We ship UPSs and rack distribution units to Germany and France, and customers keep getting the wrong mains lead. I want one detachable power cord for both countries: a wall plug on one end, a C19 connector on the other. Plan for 200,000 a year at no more than €4 each ex works, packed.

It carries 16 A at 250 V all day, in dry air at 0 to 45 °C. It has to span at least 2.5 m from socket to inlet, weigh under 0.45 kg and lose less than 30 W when warm. Contacts may warm by 45 K at most. Live metal stays 3 mm or more from other poles and earth through air or over surfaces, and the cord takes 2,000 V for a minute. Cables get yanked: 60 N mustn't shift the cable 2 mm in either end. The connector must hold against a 10 N tug, yet come off by hand, without tools, at under 50 N. Wall sockets can need 60 N to plug or unplug.

At the wall it fits German CEE 7/3 and French CEE 7/5 sockets: round pins 4.8 mm across, 19 long and 19 apart, and a body 36 to 37 mm across in a recess 17.5 deep. The German socket has side guides, plus earth clips that bear on faces a good 32 mm apart. The French one has a 4.8 mm earth pin, 10 mm off the line of the pins. At the unit it fits a C20 inlet: recess 29 x 21 mm, 20 deep, blades 6 x 2, the live pair 13 apart and earth 8 off their line. Neighbouring inlets leave each connector 35 x 28 mm of room. Keep the end within 55 mm of the inlet's rim and the plug within 40 mm of the socket's, up to where the cable can bend freely.

---

**What the cord has to survive**

The worst cases are 16 A without a break in 45 °C air, 60 N on the cable, 60 N along the pins, and repeated plugging at the C20 end. Earth carries only fault current, but it must work in two kinds of socket. The €4 limit matters as much as any load: each loose piece or screw is multiplied by 200,000.

**Cable: between the heat limit and the weight limit**

1. *Three cores of 1.5 mm², H05V2V2-F, bought on drums.* About 2.7 m runs free between the ends, and each conductor is about 2.8 m long. At 13.3 Ω/km, and 20% more when warm, the loss is 2 x 2.8 x 0.0133 x 16² x 1.2 = 23 W. Cores of 1.0 mm² (19.5 Ω/km) would lose 34 W and miss the 30 W limit. Cores of 2.5 mm² would add about 55 g a metre, or 0.15 kg, and take the cord from about 0.37 to 0.52 kg.

2. *Sheath 8.4 mm across, ordered to ±0.2 mm*, because the steel of both moulds has to shut on it.

**Ends: moulded on, straight, with a rigid heart**

3. *Moulded-on ends, not screwed shells.* Screwed ends need six terminal screws a cord, 1.2 million a year, all driven by hand or robot, plus cord clamps. Crimps and a moulded body remove them. The price is that a damaged cord is replaced whole.

4. *Straight ends, not angled.* A connector 24 mm high with a 20 mm bend relief leaving sideways takes 44 mm, where 28 is free. Straight, it ends 66 mm behind its face, or 46 mm outside a 20 mm recess. The plug is 53 mm long and stands 35.5 mm out of the wall.

5. *Soft PVC outside, glass-filled PBT inside.* PVC fuses to the PVC sheath and bends with it. Alone it would creep round warm, loaded pins and let their 19 mm pitch wander. So a PBT carrier holds the pins and a PBT housing holds the contacts, and both are buried in PVC.

**One earth for two countries**

6. *A single brass strip, 6 x 0.5 mm, does both jobs.* It forms both side contacts, 32.5 mm over their fronts and 32.2 at the rear, and a plate in the face with a 5.2 mm hole for the French pin. Separate pieces would need a joint in the earth path and another assembly step.

7. *Behind the hole, two folded leaves shut to about 4.0 mm* and are spread by the 4.8 mm pin. I estimate 9 N a side, still to be tested. They touch about 2.5 mm behind the face, so earth makes early.

8. *Between the live pins the strip dips 2 mm under the face.* The nearest live-to-earth distance in the plug is about 4 mm.

**Pins**

9. *Headed brass, 4.8 mm across, with a rolled neck of 4.0 mm.* The neck's shoulder has π/4 x (4.8² − 4.0²) = 5.5 mm², so even 60 N on one pin presses the PBT with 11 MPa. The tail is hollow and takes the strands directly, so there is no separate terminal.

**Contacts: spring and conductor in one strip**

10. *Half-hard brass, 0.7 mm thick.* The spring on each side of the blade is about 6.2 mm wide, a whole leaf on one side and two halves on the other, and touches 10.7 mm from its root. The gap is 1.5 mm, so a 2 mm blade bends each side by 0.25. Force is 3EIδ/L³ = 3 x 110,000 x 0.177 x 0.25 / 10.7³ = 12 N, and stress is 250 MPa. At the narrowest gap, 1.4 mm, it is 300 MPa, against a yield of 330 or more.

11. *At the same bend, thinner strip fails the 10 N tug.* At 0.5 mm, force falls to 4.3 N a side; six leaf sides at a friction of 0.3 hold 8 N.

12. *Phosphor bronze springs better but conducts about half as well.* The stem now has 6.2 x 0.7 = 4.3 mm². Bronze would need about 7.6 mm², which at this thickness is 11 mm wide, more than the contact's 9 mm box.

13. *No latch.* The leaves hold the connector, which saves a piece and lets it come off with a plain pull.

**Keeping molten PVC out of the contacts**

14. *The contacts sit in chambers that open in front only at the blade slots, and are shut from behind by a pressed-in cover*, 0.03 mm larger a side than its seat. Each contact's box is trapped between a step in the chamber and the cover: the step takes the pull of a leaving blade, the cover the push of an entering one.

15. *The plug's earth leaves need the same protection.* They stand in a blind pocket of the carrier, whose frame pinches the strip by 0.03 mm a side.

**Grip and strain relief**

16. *The 35 x 28 mm room rules out side wings*, so the grip lies along the length. The connector narrows from 31.5 x 24 to a waist of 21 x 17.5 mm, with a flange of 23.5 x 20.5 behind it to pull on. The plug has finger scoops and a smaller flange.

17. *The sheath is buried for 27 mm in the plug and 20 mm in the connector.* At the shorter one, 60 N over π x 8.4 x 20 = 528 mm² is 0.11 MPa. Slots turned by 90° from one to the next let each tail bend gradually. The earth core is longest, so it is strained last.

**How each piece is made**

- Pins: cold headed, neck and knurl rolled, nickel plated. The bore stays 2.6 diameters deep.
- Earth strip and contacts: progressive dies; one thickness each, bend radii of at least one thickness. The strip is nickel plated, the contacts tinned.
- Carrier: injection moulded over both pins; 0.6° draft, one direction of pull, open lanes for the crimp dies.
- Housing and cover: injection moulded in open-and-shut tools, with thick walls cored. The cover's gate sits on a pip that stands free in one of the housing's bores, so its mark can't hold the cover off its seat.
- Both bodies: soft PVC that bears 90 °C, moulded over the inserts, parted through the cable's axis, flanks drafted 2°.
- Bought: cable only.

**Order of assembly**

1. Cut and strip the cable, leaving the earth core longest.
2. Mould the carrier over the pins; snap the earth strip on from the front.
3. Crimp one end's cores into the pin tails and the earth barrel, the other end's into the three contacts.
4. Lay the contacts' stems sideways into the cover; press cover and contacts into the housing.
5. Mould the plug body. Seat the housing on three steel blades, whose shoulders shut its slots, and mould the connector body.
6. Trim gates, gauge both faces, test continuity, earth and high voltage, coil and pack.

**Check against the brief**

- Span 2.5 m: met, about 2.8 m face to face.
- Mass under 0.45 kg: met by estimate, 0.37 kg (cable 0.29, ends about 0.08).
- Loss under 30 W: met, 23 W warm.
- 16 A at 45 °C: to be tested. About 8 W a metre leaves through 0.026 m² of sheath; at 17 W/m²K that is 18 K, and the cores run some 6 K hotter, at about 69 °C. Ordinary PVC, as in H05VV-F, is limited to 70 °C and would have no margin. So the cable is H05V2V2-F 3G1.5 and the bodies' PVC a grade that also bears 90 °C, both at somewhat more cost, which leaves 21 K when run straight. The cord must not be run coiled. Surplus cord behind a rack will be coiled all the same, so a test at 16 A and 45 °C with the surplus coiled must show, before release, whether 21 K is enough.
- Contacts 45 K: to be tested. The cores they hang on already warm by about 24 K; each contact's strip adds an estimated 0.06 W, its touch points and crimp add more, and its narrowest section is the 3.5 x 0.7 mm fold to the barrel.
- Live spacing 3 mm: met through air and over surfaces, about 4 mm on the plug's face and 1.5 + 2.6 + 1.5 = 5.6 mm in the connector, along the cover's joint from a live box to the earth box. Between contact boxes there is 2.6 mm of solid PBT, which is no surface path.
- 2,000 V: to be tested.
- 60 N on the cable: to be tested; it rests on the bond to the sheath.
- 60 N along the pins: met by calculation, 11 MPa at the neck; the carrier's bridge then spreads it over more than 300 mm² of PVC, at 0.2 MPa or less.
- Hold 10 N, release under 50 N: to be tested. With rigid leaf roots, the loosest case (gap 1.6, blade 1.9) holds 13 N and the tightest, at a friction of 0.4, needs 34 N; the box gives a little, which lowers both. Warm brass also relaxes while a blade bends it, and losing a quarter of its force would take 13 N below 10. So the pull must be measured after ageing at 16 A and 45 °C; if it falls short, the contacts need an alloy that relaxes less.
- Sockets and inlet: met, with the fit on the side guides still to be checked. The nose is 28 x 20 mm at its root in the 29 x 21 recess, and its 6.6 x 2.4 mm slots take the 6 x 2 blades; the plug's head is 36.5 mm, its pins are 4.8 mm across, 19 long and 19 apart, and the French earth hole lies 10 mm off their line. For the German guides the head has flats 32.4 mm apart with 3.5 mm lugs, which must be checked against the socket's standard sheet before the mould is cut.
- Room: met, 31.5 x 24 mm in 35 x 28; 46 mm of the 55 allowed at the inlet, 35.5 mm of 40 at the wall.
- €4: not costed, so still open. Moulded ends, one earth strip, brass contacts and no latch serve it, but cable, pieces, tools, labour, testing and packing must be added up for 200,000 a year before release.

Trade-offs I accept: friction alone holds both ends, the mating faces aren't waterproof, a German socket takes the plug either way round so polarity isn't assured, and nothing can be repaired.

design.py (build123d, millimetres) builds the pieces and their assembly, and ends with product, the parts list, where each made piece names the folder of its shop programs. Its other words: bodies: what moves as one, the first standing still; joins: how the copies of a body hold; flexible: thin and springy; cables: drawn only; order: each copy with the way it comes from, and how far; yearly: how many are made in a year; spec: the ratings, loads, sizes and flows of such a product; tools: tool points with their payload.

FILE: design.py
"""Mains cord, CEE 7/7 plug to IEC 60320 C19 connector, 16 A 250 V.

The pieces of an end share its frame: mating face on z = 0, cable toward +z, earth toward +y.
"""
from functools import cache
from math import radians, tan

from build123d import *


DRAFT = 0.6  # along cores and slides
FLANK = 2  # draft of the two bodies, from their parting at y = 0
PLAY, PINCH = 0.15, 0.03  # a side: where one piece is put into another, and where it is pressed in to shut out the melt

# Cable H05V2V2-F 3G1.5, 300/500 V, for 90 °C, bought by the metre (about 290 g)
CABLE_D = 8.4  # ordered to +-0.2, so that the bodies' moulds close on it; no rigid piece is threaded on it
CORE_D, CORE_CIRCLE = 2.9, 1.8  # insulated cores, whose stranded copper is 1.6 across
CORE_ANGLES, LAY = (210, 330, 90), 180  # line, neutral, earth; their twist from end to end
PLUG_SHEATH_Z, CONNECTOR_SHEATH_Z, CORE_LEAD = 26, 46, 5  # where the sheath ends; how far a stripped core heads straight on
PLUG_SLACK, CONNECTOR_SLACK = (-7, -10, 17), (13, 6, 41)  # the earth core is the longest, and bows toward these points
COIL = [
    (-12.5, 81.5, 20), (-2.5, 95.5, 23.5), (31.5, 124.5, 30.5), (84.5, 162, 26), (107.5, 159.5, 18), (116.5, 149, 12.5), (118.5, 120.5, 5.5),
    (100.5, 96, 4.5), (74, 92.5, 4.5), (16, 123.5, 4.5), (-36, 161, 7.5), (-75, 174, 15), (-113.5, 159, 18.5), (-126, 130.5, 20.5),
    (-114.5, 90, 22.5), (-91, 76.5, 21.5), (-46, 86, 28), (11.5, 123, 26.5), (76.5, 149.5, 22.5), (119, 138.5, 28.5), (127.5, 122.5, 27),
    (126.5, 112.5, 25), (97, 90, 18.5), (27, 97, 12.5), (-13.5, 126, 7.5), (-79, 175.5, 6.5), (-110, 177, 11), (-124.5, 165.5, 13),
    (-133.5, 124, 13.5), (-117.5, 93, 13.5), (-77.5, 78.5, 14.5), (-11, 101, 22), (35.5, 140.5, 7), (88.5, 160, 5), (130, 146.5, 5.5),
    (137.5, 130.5, 5), (130, 101.5, 4.5), (99, 82, 4.5), (46.5, 92.5, 5.5), (-11, 135, 10), (-59, 163, 20), (-98, 156.5, 26.5),
    (-117, 131.5, 20), (-116, 118.5, 14.5), (-106, 107.5, 9.5), (-42.5, 106, 13), (21.5, 136.5, 17), (82.5, 152, 13.5), (111, 143.5, 18),
    (126, 120, 16), (116.5, 87, 13.5), (88, 72.5, 9), (37, 83.5, 5), (-22, 120.5, 4.5), (-82, 161.5, 5), (-106, 161, 6),
    (-131.5, 137, 5), (-132.5, 106.5, 4.5), (-114, 85, 5), (-63.5, 84, 5), (-12.5, 97, 8.5), (1.5, 91, 8.5), (12.5, 78.5, 7.5),
]

# Plug pin, CEE 7/7
PIN_D, PIN_L, PIN_PITCH, PIN_TIP_R = 4.8, 19, 19, 2
NECK_D, NECK_Z, NECK_L = 4, 2.5, 2  # locks the pin in the carrier; a knurl behind it stops it turning
PIN_TAIL_D, PIN_TAIL_Z, PIN_BORE_D, PIN_BORE_L = 3.2, 6, 1.8, 4.7  # hollow crimp tail
PIN_FUNNEL = 0.4  # leads the strands into the bore
PLUG_CRIMP_Z = 11  # where tails and earth barrel end
PINS = [(-PIN_PITCH / 2, 0), (PIN_PITCH / 2, 0)]

# Closed crimp barrels, rolled from the edge of a web that carries the current. The last part stands clear, for the die to close round
BARREL_ARC, CRIMP_L = 300, 3.5

# Earth strip: side contacts to CEE 7/4, pin contact to CEE 7/6. Paths are middle lines.
STRIP_W, STRIP_T, STRIP_BEND_R = 6, 0.5, 0.5
LEG_L, LEG_Y = 16.2, 12  # the carrier's legs, which back the side contacts
HOOK_ROOM = 0.3  # between a leg's end and its hook, so that the hook clicks in
CATCH_W, CATCH_H, CATCH_CHAMFER = 2.4, 1, 0.3  # a leg ends in a narrow catch, beside which the body's melt gets under the hook and locks it
FACE_Z, DIP_Z, HOOK_Z = STRIP_T / 2, 2.25, LEG_L + HOOK_ROOM + STRIP_T / 2
SIDE_CONTACT = [(14.8, FACE_Z), (16, 2.1), (15.85, HOOK_Z), (14.6, HOOK_Z)]  # y, z: ramp, contact face, square hook
DIP = [(2.4, FACE_Z), (1.2, DIP_Z), (-11.6, DIP_Z), (-12.8, FACE_Z)]  # under the face
STRIP_PATH = SIDE_CONTACT[::-1] + DIP + [(-y, z) for y, z in SIDE_CONTACT]
EARTH_Y, EARTH_HOLE_D = 10, 5.2
PLATE_W, PLATE_H, PLATE_Y, PLATE_R = 8.6, 9.4, 8.5, 0.3
EARTH_LEAF_W, RELIEF_W, RELIEF_X = 6.4, 0.8, 3.4
# x, z: a hairpin 10.5 deep (its third point is where the two legs would meet). It shuts to 4.0 and presses a pin of 4.8 with 9 N,
# close behind the face, so that earth makes first
EARTH_LEAF = [(RELIEF_X, FACE_Z), (4.45, FACE_Z), (4.45, 24), (2.2, 2.3), (3, 1.1)]
TAB_X, TAB_Y, TAB_W = 3.75, -7.3, 3.1  # carries the earth barrel through the carrier's window
TAB_PATH = [(0, DIP_Z), (TAB_X, DIP_Z), (TAB_X, PLUG_CRIMP_Z - CRIMP_L)]
EARTH_BARREL_D, EARTH_BARREL_L = 2, 7
EARTH_BARREL = (TAB_X - (EARTH_BARREL_D + STRIP_T) / 2, TAB_Y)

# Pin carrier. The pins are crimped along y and the earth barrel along x: nothing stands in those lanes
BOSS_D = 6.8
FRAME_W, FRAME_H, FRAME_Y, FRAME_R = 11.6, 12.5, 8.75, 1
BRIDGE_Z, BRIDGE_END = DIP_Z + STRIP_T / 2, 5
BRIDGE = [(4, -14.8), (12.5, -9), (14.7, -3), (14.7, 3), (12.5, 9), (4, 14.5)]  # half of its outline
POCKET_W, POCKET_H, POCKET_L, POCKET_R = 9.8, 7.2, 11.6, 0.4  # room for the hairpins
EARTH_PIN_ROOM = (5.4, 15.2)  # diameter, depth: takes a French socket's earth pin
TOWER_W, TOWER_H, TOWER_R, TOWER_Z = 13.8, 10.7, 2.5, 1.2  # round the pocket, thick enough to bear the melt
TOWER_END, TOWER_TOP_END, TOWER_TOP_D, TOWER_TOP_Y = 13.6, 16.5, 9.4, 9.5  # its top stands clear of the upper hook
# Walls on the bridge part the crimps, guide the cores, keep stray strands from the surface and core out the body.
# Each is mirrored in x. Rows: x from, x to, y from, y to, end.
WALLS = [
    (0, TOWER_W / 2, -4.7, -3.1, 14),  # between live and earth
    (3.8, TOWER_W / 2, -4.7, -3.1, 24),  # beside the earth core
    (0, TOWER_W / 2, 3.7, 5.7, 24),  # on the tower
    (0, 0.8, -4.7, 4, 18),  # between the pins
    (12.2, 13.5, -4.7, 5.5, 14.5),  # outside a pin
    (0, 5.8, -12.5, -10.9, 17.5),  # on the lower leg
]
ROOT_R = 0.8  # half a wall: where the walls meet the bridge and each other
WINDOW_PLAY = 0.5  # round the earth barrel

# Plug body, CEE 7/7
HEAD_D, HEAD_FLATS, LUG_W = 36.5, 32.4, 3.5
HEAD_L, RIDGE_L, RIDGE_W = 11.5, 23, 20.5  # on the parting
SCOOP_R, RIDGE_R, SCOOP_LEAN = 2.5, 4.5, 10
GROOVE_W, GROOVE_L = 4, 18  # longer than a CEE 7/3 recess is deep (17.5)
SHUT_OFFS, SHUT_OFF_T = [(1.9, 15.2), (-15.2, -12.3)], 0.6  # y from, to: where the strip lies bare on the face
PLUG_GRIP = [(8, 31, 17, 5), (13, 30.5, 17, 5), (18.5, 27, 16.5, 5), (24, 20, 15, 4), (30.5, 17, 14, 3.5)]  # z, width, height, corner
PLUG_FLANGE = (29, 32.5, 19.5, 16.5, 4)  # from, to, width, height, corner
PLUG_TAIL = (53, 14.5, 12)  # end, diameter at the flange, diameter at the end
PLUG_SLOTS = (35.5, 3.6, 4, 1.5)  # first, pitch, count, width

# Connector body, IEC 60320 C19: blades 6 x 2, 13 apart, earth 8 off
BLADE_W, BLADE_H = 6, 2
NOSE_W, NOSE_H, NOSE_L, NOSE_R = 28, 20, 21.5, 3.5  # at the root; the draft runs down from there
SLOT_W, SLOT_H, SLOT_PITCH, EARTH_OFFSET = 6.6, 2.4, 13, 8
LEAD_IN = 0.2  # the nose's chamfer, and the step round each slot by which the mould holds the housing against the melt
POLES = [*[Pos(side * SLOT_PITCH / 2, -EARTH_OFFSET / 2) * Rot(Z=180) for side in (-1, 1)], Pos(0, EARTH_OFFSET / 2)]  # line, neutral, earth
CONNECTOR_GRIP = [(NOSE_L, 31.5, 24, 4), (27, 31.5, 23.5, 4), (32.5, 29.5, 22, 4), (37.5, 24.5, 19, 4), (41.5, 21, 17.5, 4), (45.5, 22, 19, 4)]
CONNECTOR_FLANGE = (43.5, 48, 23.5, 20.5, 4.5)
CONNECTOR_TAIL = (66, 16.5, 15)
CONNECTOR_SLOTS = (52.5, 4, 3, 1.8)
RIB_Z, RIB_PITCH, RIB_W, RIB_H, RIB_LENGTHS = 30, 1.4, 0.8, 0.3, (14, 13.2, 12.4, 11.6, 10.8, 10)  # thumb pad

# Both bodies
SHOULDER_R, FLANGE_R, TAIL_R, TAIL_CROWN = 0.8, 1.3, 1, 0.4
WEB_W, TAIL_SKIN = 4, 1.1  # what the slots of a bend relief leave
GATE_MARK_PROUD, GATE_MARK_SIZE = 0.5, (2.4, 1.4)  # the inserts' gate marks at their largest; the melt flows round them

# Female contact: a box with its seam underneath, a whole leaf and a stem on top, and half a leaf on each side of the seam.
CONTACT_T, CONTACT_BEND_R = 0.7, 0.7  # half-hard brass strip, which yields at 330 MPa or more
BOX_W, BOX_H, BOX_Z, BOX_END, SEAM = 9, 5.4, 18, 20.5, 0.2
BOX_X, BOX_Y, BOX_R = (BOX_W - CONTACT_T) / 2, (BOX_H - CONTACT_T) / 2, CONTACT_BEND_R + CONTACT_T
BOX_PATH = [(0, BOX_Y), (BOX_X, BOX_Y), (BOX_X, -BOX_Y), (SEAM / 2, -BOX_Y)]  # x, y: one half
LEAF_W = BOX_W - 2 * BOX_R  # the stem's width too: 4.3 mm2 for 16 A
# y, z: shuts to 1.5 and presses the blade with 12 N, at 250 MPa. The lips lie over 5 behind the face, for reinforced insulation at 250 V
LEAF_PATH, LEAF_BEND_R = [(BOX_Y, BOX_Z), (BOX_Y, BOX_Z - CONTACT_T), (1.02, 6.8), (1.8, 5.5)], 1.8
CONNECTOR_CRIMP_Z, CONTACT_BARREL_D, CONTACT_BARREL_L = 32, 2, 7
CONTACT_BARREL = (LEAF_W / 2, BOX_Y - (CONTACT_BARREL_D + CONTACT_T) / 2)

# Housing cover: a plate with a plug for each chamber. It is pressed in, and pinches each stem against the housing's wall.
COVER_Z, COVER_END = 22, 24
COVER_W, COVER_H = SLOT_PITCH + BOX_W, EARTH_OFFSET + BOX_H
BARRIER_T, BARRIER_END, FIN_H = 1.8, 36.5, 5
FINS = [(0, -1, 39), (7.2, -1, 45.5), (-2, 1, 40), (-6.8, 1, 45.5)]  # x, side of the barrier, end: they part the cores and core out the body

# Contact housing. Its skirt keeps stray strands from the surface, and the melt fills it round the crimps.
HOUSING_W, HOUSING_H, HOUSING_R = 25.6, 17.6, 2.3  # at the skirt
HOUSING_Z, FRONT_WALL = 1.5, 3.4
CHAMBER_W, CHAMBER_R = 7, 0.4
SKIRT_W, SKIRT_H, SKIRT_R, SKIRT_Z = 27, 18.6, 3.2, 22.8
SKIRT_BORE = [(COVER_END, 0), (COVER_END + 1.2, 1.05), (CONNECTOR_CRIMP_Z, 1.15)]  # z, how much wider a side than the cover's seat
DIVIDER_W, DIVIDER_H, DIVIDER_Y, DIVIDER_L = 2.4, 4.4, -2.8, 12  # cores out the wall between line and neutral
FLUTE_D, FLUTES = 3, [(-HOUSING_W / 2, 0), (HOUSING_W / 2, 0), (0, -HOUSING_H / 2)]  # lead the melt to the face
CORING_D, CORINGS = 4.6, [(-8.3, 3.8), (8.3, 3.8)]
GATE_PIP_D, GATE_PIP = 2.4, CORINGS[1]  # the cover is gated on this pip, which stands free in a coring


def lying(x, y, z, yaw, pitch, roll):
    """The frame of an end whose face is at x, y, z."""
    level = Plane(origin=(0, 0, 0), x_dir=(-1, 0, 0), z_dir=(0, 1, 0)).location
    return Pos(x, y, z) * Rot(Z=yaw) * Rot(X=pitch) * Rot(Y=roll) * level


CONNECTOR_AT = lying(-47.5, -0.5, 10.8, -23, 4.5, 3)
PLUG_AT = lying(35, 3.5, 22.1, 14.5, -13, -8)


# ---------------------------------------------------------------- metal pieces

@cache
def make_pin():
    r, tail = PIN_D / 2, PIN_TAIL_D / 2
    with BuildPart() as pin:
        with BuildSketch(Plane.XZ) as profile:
            Polygon((0, -PIN_L), (r, -PIN_L), (r, PIN_TAIL_Z - (r - tail)), (tail, PIN_TAIL_Z), (tail, PLUG_CRIMP_Z), (0, PLUG_CRIMP_Z), align=None)
            fillet(profile.vertices().group_by(Axis.Y)[0].sort_by(Axis.X)[-1], PIN_TIP_R)
            with Locations((r, NECK_Z)):
                Rectangle(PIN_D - NECK_D, NECK_L, mode=Mode.SUBTRACT)
        revolve(axis=Axis.Z)
        with Locations((0, 0, PLUG_CRIMP_Z)):
            CounterSinkHole(PIN_BORE_D / 2, PIN_BORE_D / 2 + PIN_FUNNEL, PIN_BORE_L, counter_sink_angle=90)
    return pin.part


def bent(path, plane, thickness=STRIP_T, radius=STRIP_BEND_R):
    """The section of sheet that follows a middle line."""
    with BuildSketch(plane) as section:
        with BuildLine():
            FilletPolyline(*path, radius=radius + thickness / 2)
        trace(line_width=thickness)
    return section.sketch


def barrel(bore, thickness, length):
    """A crimp barrel that ends on z = 0, rolled anticlockwise from a web that meets it at +x. A lip of the web runs to its end."""
    with BuildPart() as rolled:
        with BuildSketch(Plane.XZ) as wall:
            with Locations(((bore + thickness) / 2, -length / 2)):
                Rectangle(thickness, length)
        revolve(axis=Axis.Z, revolution_arc=BARREL_ARC)
        extrude(wall.sketch, amount=thickness, dir=(0, -1, 0))
    return rolled.part


@cache
def make_earth_strip():
    with BuildPart() as strip:
        extrude(bent(STRIP_PATH, Plane.YZ), amount=STRIP_W / 2, both=True)
        with BuildSketch():  # square plate, notched for its two leaves
            with Locations((0, PLATE_Y)):
                RectangleRounded(PLATE_W, PLATE_H, PLATE_R)
            with Locations((-PLATE_W / 2, EARTH_Y), (PLATE_W / 2, EARTH_Y)):
                Rectangle(PLATE_W - 2 * RELIEF_X, EARTH_LEAF_W + 2 * RELIEF_W, mode=Mode.SUBTRACT)
        extrude(amount=STRIP_T)
        leaf = extrude(bent(EARTH_LEAF, Plane.XZ.offset(-EARTH_Y)), amount=EARTH_LEAF_W / 2, both=True)
        mirror(leaf, about=Plane.YZ)
        with Locations((0, EARTH_Y, STRIP_T)):
            Hole(EARTH_HOLE_D / 2, STRIP_T)
        extrude(bent(TAB_PATH, Plane.XZ.offset(-TAB_Y)), amount=TAB_W, dir=(0, -1, 0))
        with Locations((*EARTH_BARREL, PLUG_CRIMP_Z)):
            add(barrel(EARTH_BARREL_D, STRIP_T, EARTH_BARREL_L))
    return strip.part


@cache
def make_contact():
    with BuildPart() as contact:
        extrude(bent(BOX_PATH, Plane.XY.offset(BOX_Z), CONTACT_T, CONTACT_BEND_R), amount=BOX_END - BOX_Z, dir=(0, 0, 1))
        leaf = bent(LEAF_PATH, Plane.YZ.offset(LEAF_W / 2), CONTACT_T, LEAF_BEND_R)
        extrude(leaf, amount=LEAF_W / 2, dir=(-1, 0, 0))
        extrude(leaf.mirror(Plane.XZ), amount=(LEAF_W - SEAM) / 2, dir=(-1, 0, 0))
        mirror(about=Plane.YZ)
        with BuildSketch(Plane.XY.offset(BOX_END)):  # stem
            with Locations((0, BOX_Y)):
                Rectangle(LEAF_W, CONTACT_T)
        extrude(amount=CONNECTOR_CRIMP_Z - CRIMP_L - BOX_END)
        with Locations((*CONTACT_BARREL, CONNECTOR_CRIMP_Z)):
            add(barrel(CONTACT_BARREL_D, CONTACT_T, CONTACT_BARREL_L).mirror(Plane.XZ), rotation=(0, 0, 90))
    return contact.part


# ---------------------------------------------------------------- rigid mouldings

def behind_strip(width):
    """All that lies between the earth strip's middle line and its two hooks."""
    with BuildPart() as room:
        with BuildSketch(Plane.YZ):
            with BuildLine():
                FilletPolyline(*STRIP_PATH, radius=STRIP_BEND_R + STRIP_T / 2)
                Line(STRIP_PATH[0], STRIP_PATH[-1])
            make_face()
        extrude(amount=width / 2, both=True)
    return room.part


def earth_pocket():
    """The blind room behind the French earth hole, with the plate's recess."""
    diameter, depth = EARTH_PIN_ROOM
    with BuildPart() as pocket:
        with BuildSketch():
            with Locations((0, EARTH_Y)):
                RectangleRounded(POCKET_W, POCKET_H, POCKET_R)
        extrude(amount=POCKET_L, taper=DRAFT)
        with BuildSketch(Plane.XY.offset(POCKET_L)):
            with Locations((0, EARTH_Y)):
                Circle(diameter / 2)
        extrude(amount=depth - POCKET_L, taper=DRAFT)
        with BuildSketch():
            with Locations((0, PLATE_Y)):
                RectangleRounded(PLATE_W + 2 * PLAY, PLATE_H + 2 * PLAY, PLATE_R)
        extrude(amount=STRIP_T)
    return pocket.part


def carrier_walls():
    """The walls with their rounded roots, on a plate that is wider than the bridge."""
    with BuildPart() as walls:
        with BuildSketch(Plane.XY.offset(BRIDGE_Z)):
            Rectangle(HEAD_D, HEAD_D)
        extrude(amount=BRIDGE_END - BRIDGE_Z)
        for x_from, x_to, y_from, y_to, end in WALLS:
            with BuildSketch(Plane.XY.offset(BRIDGE_END)):
                with Locations((x_from, y_from)):
                    Rectangle(x_to - x_from, y_to - y_from, align=Align.MIN)
                mirror(about=Plane.YZ)
            extrude(amount=end - BRIDGE_END, dir=(0, 0, 1), taper=DRAFT)
        upright = [e for e in walls.edges() if e.bounding_box().size.Z > BRIDGE_END]
        fillet([e for e in upright if abs(e.center().X) < 1], ROOT_R)  # both ends of the wall between the pins
        plate = walls.faces().filter_by(Plane.XY).sort_by(Axis.Z)[1]
        fillet([e for root in plate.inner_wires() for e in root.edges()], ROOT_R)
    return walls.part

@cache
def make_carrier():
    parting, back = Plane.XY.offset(BRIDGE_Z), Plane.XY.offset(BRIDGE_END)
    seat_w, tower_y = STRIP_W - 2 * PINCH, FRAME_Y + (FRAME_H - TOWER_H) / 2  # the frame pinches the strip, which shuts the pocket
    with BuildPart() as legs:  # behind the earth strip
        with BuildSketch(parting) as seat:
            Rectangle(seat_w, HEAD_D)
        extrude(amount=LEG_L - BRIDGE_Z, taper=DRAFT)
        extrude(seat.sketch, amount=-BRIDGE_Z)
        with BuildSketch(back):
            Rectangle(2 * STRIP_W, 2 * LEG_Y)
        extrude(amount=LEG_L, taper=-DRAFT, mode=Mode.SUBTRACT)
        add(behind_strip(2 * STRIP_W), mode=Mode.INTERSECT)
        with BuildSketch(Plane.XY.offset(LEG_L)):  # leaves the catches
            Rectangle(2 * STRIP_W, HEAD_D)
            Rectangle(CATCH_W, HEAD_D, mode=Mode.SUBTRACT)
        extrude(amount=-CATCH_H, mode=Mode.SUBTRACT)
        with BuildSketch(Plane.YZ):  # chamfers, which clear the hooks' bends
            with Locations([(side * SIDE_CONTACT[2][0], LEG_L) for side in (-1, 1)]):
                RegularPolygon(CATCH_CHAMFER + STRIP_T / 2, 4)
        extrude(amount=STRIP_W, both=True, mode=Mode.SUBTRACT)
    with BuildPart() as carrier:
        with BuildSketch():  # frame and rings, flush with the plug's face
            with Locations((0, FRAME_Y)):
                RectangleRounded(FRAME_W, FRAME_H, FRAME_R)
            Rectangle(seat_w, HEAD_D, mode=Mode.SUBTRACT)
            with Locations(PINS):
                Circle(BOSS_D / 2)
        extrude(amount=BRIDGE_Z)
        with BuildSketch(parting) as bridge:
            Polygon(*BRIDGE, *[(-x, y) for x, y in BRIDGE[::-1]], align=None)
            fillet(bridge.vertices(), FRAME_R)
        extrude(amount=BRIDGE_END - BRIDGE_Z, taper=DRAFT)
        with BuildSketch(parting) as tower:
            with Locations((0, tower_y)):
                RectangleRounded(TOWER_W, TOWER_H, TOWER_R)
        extrude(amount=TOWER_END - BRIDGE_Z, taper=DRAFT)
        extrude(tower.sketch, amount=TOWER_Z - BRIDGE_Z)
        with BuildSketch(Plane.XY.offset(TOWER_END)):
            with Locations((0, TOWER_TOP_Y)):
                Circle(TOWER_TOP_D / 2)
        extrude(amount=TOWER_TOP_END - TOWER_END, taper=DRAFT)
        add([legs.part, carrier_walls() & extrude(bridge.sketch, amount=PLUG_SHEATH_Z, taper=DRAFT, mode=Mode.PRIVATE)])
        extrude(bent(STRIP_PATH, Plane.YZ), amount=seat_w / 2, both=True, mode=Mode.SUBTRACT)
        add(earth_pocket(), mode=Mode.SUBTRACT)
        radius = EARTH_BARREL_D / 2 + STRIP_T + WINDOW_PLAY
        with BuildSketch(parting):  # window for the earth barrel and its tab
            with Locations((EARTH_BARREL[0], TAB_Y + (radius - TAB_W - WINDOW_PLAY) / 2)):
                RectangleRounded(2 * radius, radius + TAB_W + WINDOW_PLAY, WINDOW_PLAY)
        extrude(amount=BRIDGE_END + ROOT_R - BRIDGE_Z, mode=Mode.SUBTRACT)
        with Locations(PINS):
            add(make_pin(), mode=Mode.SUBTRACT)
    return carrier.part

def cover_blank(more=0):
    """The cover's plate and its three plugs, so much larger all round."""
    with BuildPart() as blank:
        with BuildSketch(Plane.XY.offset(COVER_Z)):
            RectangleRounded(COVER_W + 2 * more, COVER_H + 2 * more, BOX_R + more)
        extrude(amount=COVER_END - COVER_Z)
        with BuildSketch(Plane.XY.offset(BOX_END)):
            with Locations(POLES):
                RectangleRounded(BOX_W + 2 * more, BOX_H + 2 * more, BOX_R + more)
        extrude(amount=COVER_Z - BOX_END)
    return blank.part


@cache
def make_cover():
    with BuildPart() as cover:
        add(cover_blank(PINCH))
        with BuildSketch(Plane.XY.offset(COVER_Z)):
            with Locations(GATE_PIP):
                Circle(GATE_PIP_D / 2)
        extrude(amount=BOX_END - COVER_Z, taper=DRAFT)
        with BuildSketch(Plane.XY.offset(BOX_END)):  # notches, into which the stems are laid from the side
            with Locations(POLES), Locations((0, BOX_H / 2 - CONTACT_T + PINCH)):
                Rectangle(LEAF_W - 2 * PINCH, 2 * CONTACT_T, align=(Align.CENTER, Align.MIN))
        extrude(amount=COVER_END - BOX_END, mode=Mode.SUBTRACT)
        with BuildSketch(Plane.XY.offset(BOX_END)):  # sockets for the tips of the blades that carry the insert in the body's mould
            with Locations(POLES):
                Rectangle(BLADE_W + 2 * PINCH, BLADE_H + 2 * PINCH)
        extrude(amount=COVER_Z - BOX_END, mode=Mode.SUBTRACT)
        with BuildSketch(Plane.XY.offset(COVER_END)):
            Rectangle(COVER_W + 2 * PINCH, BARRIER_T)
        extrude(amount=BARRIER_END - COVER_END, taper=DRAFT)
        for x, side, end in FINS:
            with BuildSketch(Plane.XY.offset(COVER_END)):
                with Locations((x, side * (FIN_H - BARRIER_T / 2) / 2)):
                    Rectangle(BARRIER_T, FIN_H + BARRIER_T / 2)
            extrude(amount=end - COVER_END, taper=DRAFT)
    return cover.part


@cache
def housing_outside():
    """The housing with its chambers still solid."""
    with BuildPart() as block:
        for size, end in (((HOUSING_W, HOUSING_H, HOUSING_R), HOUSING_Z), ((SKIRT_W, SKIRT_H, SKIRT_R), CONNECTOR_CRIMP_Z)):
            with BuildSketch(Plane.XY.offset(SKIRT_Z)):
                RectangleRounded(*size)
            extrude(amount=end - SKIRT_Z, taper=DRAFT)
        with BuildSketch(Plane.XY.offset(HOUSING_Z)):  # the body keys into it
            with Locations((0, DIVIDER_Y)):
                Rectangle(DIVIDER_W, DIVIDER_H)
        extrude(amount=DIVIDER_L, taper=DRAFT, mode=Mode.SUBTRACT)
        with BuildSketch(Plane.XY.offset(BOX_END)):  # the flutes stop short of the cover's seat
            with Locations(FLUTES):
                Circle(FLUTE_D / 2)
        extrude(amount=-BOX_END, taper=-DRAFT, mode=Mode.SUBTRACT)
        for z, more in SKIRT_BORE:
            with BuildSketch(Plane.XY.offset(z)):
                RectangleRounded(COVER_W + 2 * more, COVER_H + 2 * more, BOX_R + more)
        loft(ruled=True, mode=Mode.SUBTRACT)
    return block.part


def blade_slots():
    with BuildPart() as slots:
        with BuildSketch(Plane.XY.offset(HOUSING_Z)):
            with Locations(POLES):
                Rectangle(SLOT_W, SLOT_H)
        extrude(amount=FRONT_WALL, taper=DRAFT)
    return slots.part


@cache
def make_housing():
    floor = HOUSING_Z + FRONT_WALL
    with BuildPart() as housing:
        add(housing_outside())
        add([blade_slots(), cover_blank()], mode=Mode.SUBTRACT)
        for width, corner, end in ((CHAMBER_W, CHAMBER_R, floor), (BOX_W, BOX_R, BOX_Z)):  # the box wedges in its seat, against the step
            with BuildSketch(Plane.XY.offset(BOX_END)):
                with Locations(POLES):
                    RectangleRounded(width, BOX_H, corner)
            extrude(amount=end - BOX_END, taper=DRAFT, mode=Mode.SUBTRACT)
        with BuildSketch(Plane.XY.offset(COVER_Z)):
            with Locations(CORINGS):
                Circle(CORING_D / 2)
        extrude(amount=floor - COVER_Z, taper=DRAFT, mode=Mode.SUBTRACT)
    return housing.part


# ---------------------------------------------------------------- overmoulded bodies

def grip_section(z, width, height, corner):
    """A rounded rectangle at z whose sides lean in from the parting."""
    x, y, lean = width / 2, height / 2, height / 2 * tan(radians(FLANK))
    with BuildSketch(Plane.XY.offset(z)) as section:
        Polygon((x, 0), (x - lean, y), (lean - x, y), (-x, 0), (lean - x, -y), (x - lean, -y), align=None)
        fillet([v for v in section.vertices() if abs(v.Y) > y / 2], corner)
    return section.sketch


def slab(z, thickness, lean):
    """A wall across the axis at z, so thick on the parting, whose faces lean in from there."""
    with BuildPart() as wall:
        with BuildSketch(Plane.XZ):
            with Locations((0, z)):
                Rectangle(HEAD_D, thickness)
        extrude(amount=HEAD_D / 2, taper=lean, both=True)
    return wall.part


def flange_and_tail(flange, tail, slots):
    """The flange that the fingers pull on, and the bend relief with its staggered slots."""
    front, back, *size = flange
    end, root_d, end_d = tail
    first, pitch, count, width = slots
    with BuildPart() as relief:
        extrude(grip_section(front - 1, *size), amount=back - front + 2)
        add(slab((front + back) / 2, back - front, FLANK), mode=Mode.INTERSECT)
        fillet([e for e in relief.edges() if e.bounding_box().size.Z < 1 and abs(e.center().Y) > 1], FLANGE_R)
        with BuildSketch(Plane.XZ) as cone:
            Polygon((0, back - 1), (root_d / 2, back - 1), (end_d / 2, end - TAIL_CROWN), (0, end), align=None)
            fillet(cone.vertices().sort_by(Axis.Y)[-2], TAIL_R)
        revolve(axis=Axis.Z)
        for k in range(count):
            with BuildSketch(Plane.XY.offset(first + k * pitch), mode=Mode.PRIVATE) as ring:
                Circle(root_d)
                Circle(CABLE_D / 2 + TAIL_SKIN, mode=Mode.SUBTRACT)
                Rectangle(2 * root_d, WEB_W, rotation=90 * k, mode=Mode.SUBTRACT)
            slot = extrude(ring.sketch, amount=width, both=True, mode=Mode.PRIVATE)
            add(slot & slab(first + k * pitch, width, -FLANK / 2), mode=Mode.SUBTRACT)
    return relief.part


def shut_offs():
    """Shallow windows in the plug's face, which leave the earth strip bare round its bends."""
    with BuildPart() as windows:
        with BuildSketch():
            for low, high in SHUT_OFFS:
                with Locations((0, (low + high) / 2)):
                    Rectangle(STRIP_W, high - low)
        extrude(amount=SHUT_OFF_T)
        add(behind_strip(STRIP_W), mode=Mode.SUBTRACT)
    return windows.part


@cache
def plug_outside():
    flat = HEAD_FLATS / 2 - HEAD_D / 2 * tan(radians(FLANK))
    with BuildPart() as plug:
        with BuildSketch():  # round head, with flats and lugs for the socket's guides
            Polygon((HEAD_FLATS / 2, 0), (flat, HEAD_D / 2), (0, HEAD_D), (0, -HEAD_D), (flat, -HEAD_D / 2), align=None)
            mirror(about=Plane.YZ)
            Rectangle(2 * HEAD_D, LUG_W)
            Circle(HEAD_D / 2, mode=Mode.INTERSECT)
        extrude(amount=RIDGE_L)
        with BuildSketch(Plane.XZ) as plan:  # finger scoops leave a ridge behind each side contact
            Rectangle(2 * HEAD_D, 2 * HEAD_L)
            Rectangle(RIDGE_W, 2 * RIDGE_L)
            corners = plan.vertices().filter_by_position(Axis.X, -RIDGE_W, RIDGE_W).group_by(Axis.Y)
            fillet(corners[-1], RIDGE_R)
            fillet(corners[-2], SCOOP_R)
        extrude(amount=HEAD_D / 2 + 1, taper=SCOOP_LEAN, both=True, mode=Mode.INTERSECT)
        behind = [e for e in plug.edges() if all(v.Z > HEAD_L / 2 and abs(v.Y) > 1 for v in e.vertices())]
        fillet([e for e in behind if abs(e.center().Y) > LUG_W], SHOULDER_R)
        loft([grip_section(*row) for row in PLUG_GRIP])
        add(flange_and_tail(PLUG_FLANGE, PLUG_TAIL, PLUG_SLOTS))
        with BuildSketch():  # grooves for the socket's earth clips
            Rectangle(GROOVE_W, 2 * HEAD_D)
            Rectangle(GROOVE_W, 2 * SIDE_CONTACT[0][0], mode=Mode.SUBTRACT)
        add(extrude(amount=GROOVE_L, mode=Mode.PRIVATE) - behind_strip(STRIP_W), mode=Mode.SUBTRACT)
        add(shut_offs(), mode=Mode.SUBTRACT)
    return plug.part


@cache
def connector_outside():
    with BuildPart() as connector:
        grip = loft([grip_section(*row) for row in CONNECTOR_GRIP])
        fillet(connector.faces().sort_by(Axis.Z)[0].edges(), SHOULDER_R)
        with BuildSketch(Plane.XZ):
            for k, length in enumerate(RIB_LENGTHS):
                with Locations((0, RIB_Z + k * RIB_PITCH)):
                    Rectangle(length, RIB_W)
        ribs = extrude(amount=-NOSE_H, mode=Mode.PRIVATE) & Pos(Y=RIB_H) * grip
        add([ribs, ribs.mirror(Plane.XZ)])
        with BuildSketch(Plane.XY.offset(NOSE_L)):
            RectangleRounded(NOSE_W, NOSE_H, NOSE_R)
        extrude(amount=-NOSE_L, taper=DRAFT)
        chamfer(connector.faces().sort_by(Axis.Z)[0].edges(), LEAD_IN)
        with BuildSketch():
            with Locations(POLES):
                Rectangle(SLOT_W + 2 * LEAD_IN, SLOT_H + 2 * LEAD_IN)
        extrude(amount=HOUSING_Z, mode=Mode.SUBTRACT)
        add(flange_and_tail(CONNECTOR_FLANGE, CONNECTOR_TAIL, CONNECTOR_SLOTS))
    return connector.part


def stripped_core(crimp, sheath_z, angle, *bow):
    """The middle line of a stripped core, from its crimp to its place in the sheath."""
    start, end, lead = Vector(crimp), Vector(CORE_CIRCLE, 0, sheath_z).rotate(Axis.Z, angle), Vector(0, 0, CORE_LEAD)
    return Edge.make_bezier(start, start + lead, *bow, end - lead, end)


CONNECTOR_CORES = [stripped_core((pole * Pos(*CONTACT_BARREL, CONNECTOR_CRIMP_Z)).position, CONNECTOR_SHEATH_Z, angle, *bow)
                   for pole, angle, bow in zip(POLES, CORE_ANGLES, ([], [], [CONNECTOR_SLACK]))]
PLUG_CORES = [stripped_core((*at, PLUG_CRIMP_Z), PLUG_SHEATH_Z, 180 - angle - LAY, *bow)
              for at, angle, bow in zip([*PINS, EARTH_BARREL], CORE_ANGLES, ([], [], [PLUG_SLACK]))]


def cable_end(lines, crimp_lengths, end):
    """The sheath as far as z = end, and its three cores, which fill their crimps."""
    start = (lines[0] @ 1).Z
    cores = [Solid.sweep(Face(Wire.make_circle(CORE_D / 2, Plane(line @ 0))), line) for line in lines]
    crimps = [Solid.make_cylinder(CORE_D / 2, length, Plane(line @ 0).offset(-length)) for line, length in zip(lines, crimp_lengths)]
    return [Solid.make_cylinder(CABLE_D / 2, end - start, Plane.XY.offset(start)), *cores, *crimps]


def gate_mark(width, z):
    """What is left of the gate on the side of a rigid moulding, so wide, that is parted at z."""
    return Pos(width / 2, 0, z) * Box(2 * GATE_MARK_PROUD, *GATE_MARK_SIZE, align=(Align.CENTER, Align.CENTER, Align.MIN), mode=Mode.PRIVATE)


def plug_insert(cable_to):
    """What the plug body is moulded over: the carrier with its metal and its shut pocket, and the cable."""
    metal = [make_earth_strip(), *[Pos(at) * make_pin() for at in PINS]]
    cable = cable_end(PLUG_CORES, (PIN_BORE_L, PIN_BORE_L, EARTH_BARREL_L), cable_to)
    return [make_carrier(), earth_pocket(), gate_mark(2 * max(BRIDGE)[0], BRIDGE_Z), *metal, *cable]


def connector_insert(cable_to):
    """What the connector body is moulded over: the shut housing, the contacts' tails and the cable."""
    metal = [pole * make_contact() for pole in POLES]
    cable = cable_end(CONNECTOR_CORES, [CONNECTOR_CRIMP_Z - COVER_END] * 3, cable_to)
    return [housing_outside(), gate_mark(SKIRT_W, SKIRT_Z), make_cover(), *metal, *cable]


def make_plug_body():
    with BuildPart() as body:
        add(plug_outside())
        for piece in plug_insert(PLUG_TAIL[0] + 1):
            add(piece, mode=Mode.SUBTRACT)
    return body.part


def make_connector_body():
    with BuildPart() as body:
        add(connector_outside())
        for piece in connector_insert(CONNECTOR_TAIL[0] + 1):
            add(piece, mode=Mode.SUBTRACT)
    return body.part


# ---------------------------------------------------------------- cable

def sheath_line():
    """Frames along the sheath: straight out of the connector, through the coil, and straight into the plug."""
    start = [CONNECTOR_AT * Pos(Z=z) for z in (CONNECTOR_SHEATH_Z, CONNECTOR_TAIL[0] + 1)]
    end = [PLUG_AT * Pos(Z=z) * Rot(Y=180) for z in (PLUG_TAIL[0] + 1, PLUG_SHEATH_Z)]
    run = Edge.make_spline([start[1].position, *COIL, end[0].position], [start[1].z_axis.direction, end[0].z_axis.direction], scale=False)
    count = 3 * len(COIL)
    places = [(run @ (k / count), run % (k / count)) for k in range(1, count)]
    return start + [Plane(at, Vector(0, 0, 1).cross(way), way).location for at, way in places] + end


def core_line(pole, frames):
    """Frames along one core (0 line, 1 neutral, 2 earth), from its crimp in the connector to that in the plug."""
    twisted = [at * Rot(Z=CORE_ANGLES[pole] + LAY * k / (len(frames) - 1)) * Pos(X=CORE_CIRCLE) for k, at in enumerate(frames)]
    start = [CONNECTOR_AT * (CONNECTOR_CORES[pole] ^ k / 4) for k in range(4)]
    end = [PLUG_AT * (PLUG_CORES[pole] ^ k / 4) * Rot(Y=180) for k in range(4)]
    return start + twisted + end[::-1]


def cable(diameter, finish, frames):
    return {"d": diameter, "finish": finish, "through": [["cord", at.position, at.z_axis.direction] for at in frames]}


if __name__ == "__main__":
    assembly = Compound(children=[
        *[PLUG_AT * Pos(at) * make_pin() for at in PINS],  # Plug pin
        PLUG_AT * make_carrier(),  # Pin carrier-1
        PLUG_AT * make_earth_strip(),  # Earth strip-1
        PLUG_AT * make_plug_body(),  # Plug body-1
        *[CONNECTOR_AT * pole * make_contact() for pole in POLES],  # Contact
        CONNECTOR_AT * make_housing(),  # Contact housing-1
        CONNECTOR_AT * make_cover(),  # Housing cover-1
        CONNECTOR_AT * make_connector_body(),  # Connector body-1
    ])

BLACK = "#222d2c plastic"
PLUG_PINS = ["Plug pin-1", "Plug pin-2"]
CONTACTS = ["Contact-1", "Contact-2", "Contact-3"]  # line, neutral, earth
PLUG_BACK, CONNECTOR_BACK, CONNECTOR_UP = PLUG_AT.z_axis.direction, CONNECTOR_AT.z_axis.direction, CONNECTOR_AT.y_axis.direction
SHEATH_LINE = sheath_line()

product = {
    "name": "Mains cord, CEE 7/7 plug to C19 connector",
    "yearly": 200000,
    "pieces": {
        "Plug pin": {"folder": "plug_pin", "material": "brass C260", "finish": "nickel"},
        "Pin carrier": {"folder": "pin_carrier", "material": "PBT-GF30 V0", "finish": "white plastic"},
        "Earth strip": {"folder": "earth_strip", "material": "brass C260", "finish": "nickel", "flexible": True},
        "Plug body": {"folder": "plug_body", "material": "PVC", "finish": BLACK},  # both bodies are soft, plasticised PVC of a grade that bears 90 °C
        "Contact": {"folder": "contact", "material": "brass C260", "finish": "tin"},
        "Contact housing": {"folder": "contact_housing", "material": "PBT-GF30 V0", "finish": "black plastic"},
        "Housing cover": {"folder": "housing_cover", "material": "PBT-GF30 V0", "finish": "black plastic"},
        "Connector body": {"folder": "connector_body", "material": "PVC", "finish": BLACK},
    },
    "bodies": {"cord": ["Connector body-1", "Plug body-1"]},  # the ends move freely on the cable between them
    "joins": [
        *[["Pin carrier-1", pin, "overmould"] for pin in PLUG_PINS],
        ["Earth strip-1", "Pin carrier-1", "snap"],
        ["Housing cover-1", "Contact housing-1", "press"],
        *[["Plug body-1", insert, "overmould"] for insert in ("Pin carrier-1", "Earth strip-1", *PLUG_PINS)],
        *[["Connector body-1", insert, "overmould"] for insert in ("Contact housing-1", "Housing cover-1", *CONTACTS)],
    ],
    "cables": [
        cable(CABLE_D, BLACK, SHEATH_LINE),
        # each core runs from a contact's barrel to a pin's tail or the earth barrel
        *[cable(CORE_D, f"{colour} plastic", core_line(pole, SHEATH_LINE)) for pole, colour in enumerate(("brown", "blue", "green and yellow"))],
    ],
    # The carrier and both bodies don't slide on: they are moulded in place. The connector is built on the cable's other end
    "order": [
        {"put": PLUG_PINS},
        {"put": ["Pin carrier-1"], "from": PLUG_BACK, "travel": 15},
        {"put": ["Earth strip-1"], "from": -PLUG_BACK, "travel": 40},
        {"put": ["Plug body-1"], "from": PLUG_BACK, "travel": 65},  # once the cores are crimped
        {"group": "contacts", "steps": [  # already crimped on their cores
            {"put": ["Housing cover-1"]},
            {"put": CONTACTS[:2], "from": -CONNECTOR_UP, "travel": 10},
            {"put": CONTACTS[2:], "from": CONNECTOR_UP, "travel": 10},
        ]},
        {"group": "connector", "steps": [
            {"put": ["Contact housing-1"]},
            {"put": ["@contacts"], "from": CONNECTOR_BACK, "travel": 35},
            {"put": ["Connector body-1"], "from": CONNECTOR_UP, "travel": 30},
        ]},
        {"put": ["@connector"], "from": -CONNECTOR_BACK, "travel": 30},
    ],

    "spec": {
        "volts": 250,
        "ip": 20,
        "mates": [["Connector body-1", "C19"], ["Plug body-1", "CEE 7/7"]],
        "swap": {"pull": CONNECTOR_BACK, "grip": "Connector body-1", "tools": False},  # no latch: the leaves hold it by friction, with 20 to 28 N
        "amps": {copy: 16 for copy in PLUG_PINS + CONTACTS[:2]},
        "live": {copy: 250 for copy in CONTACTS[:2]},
    },
}
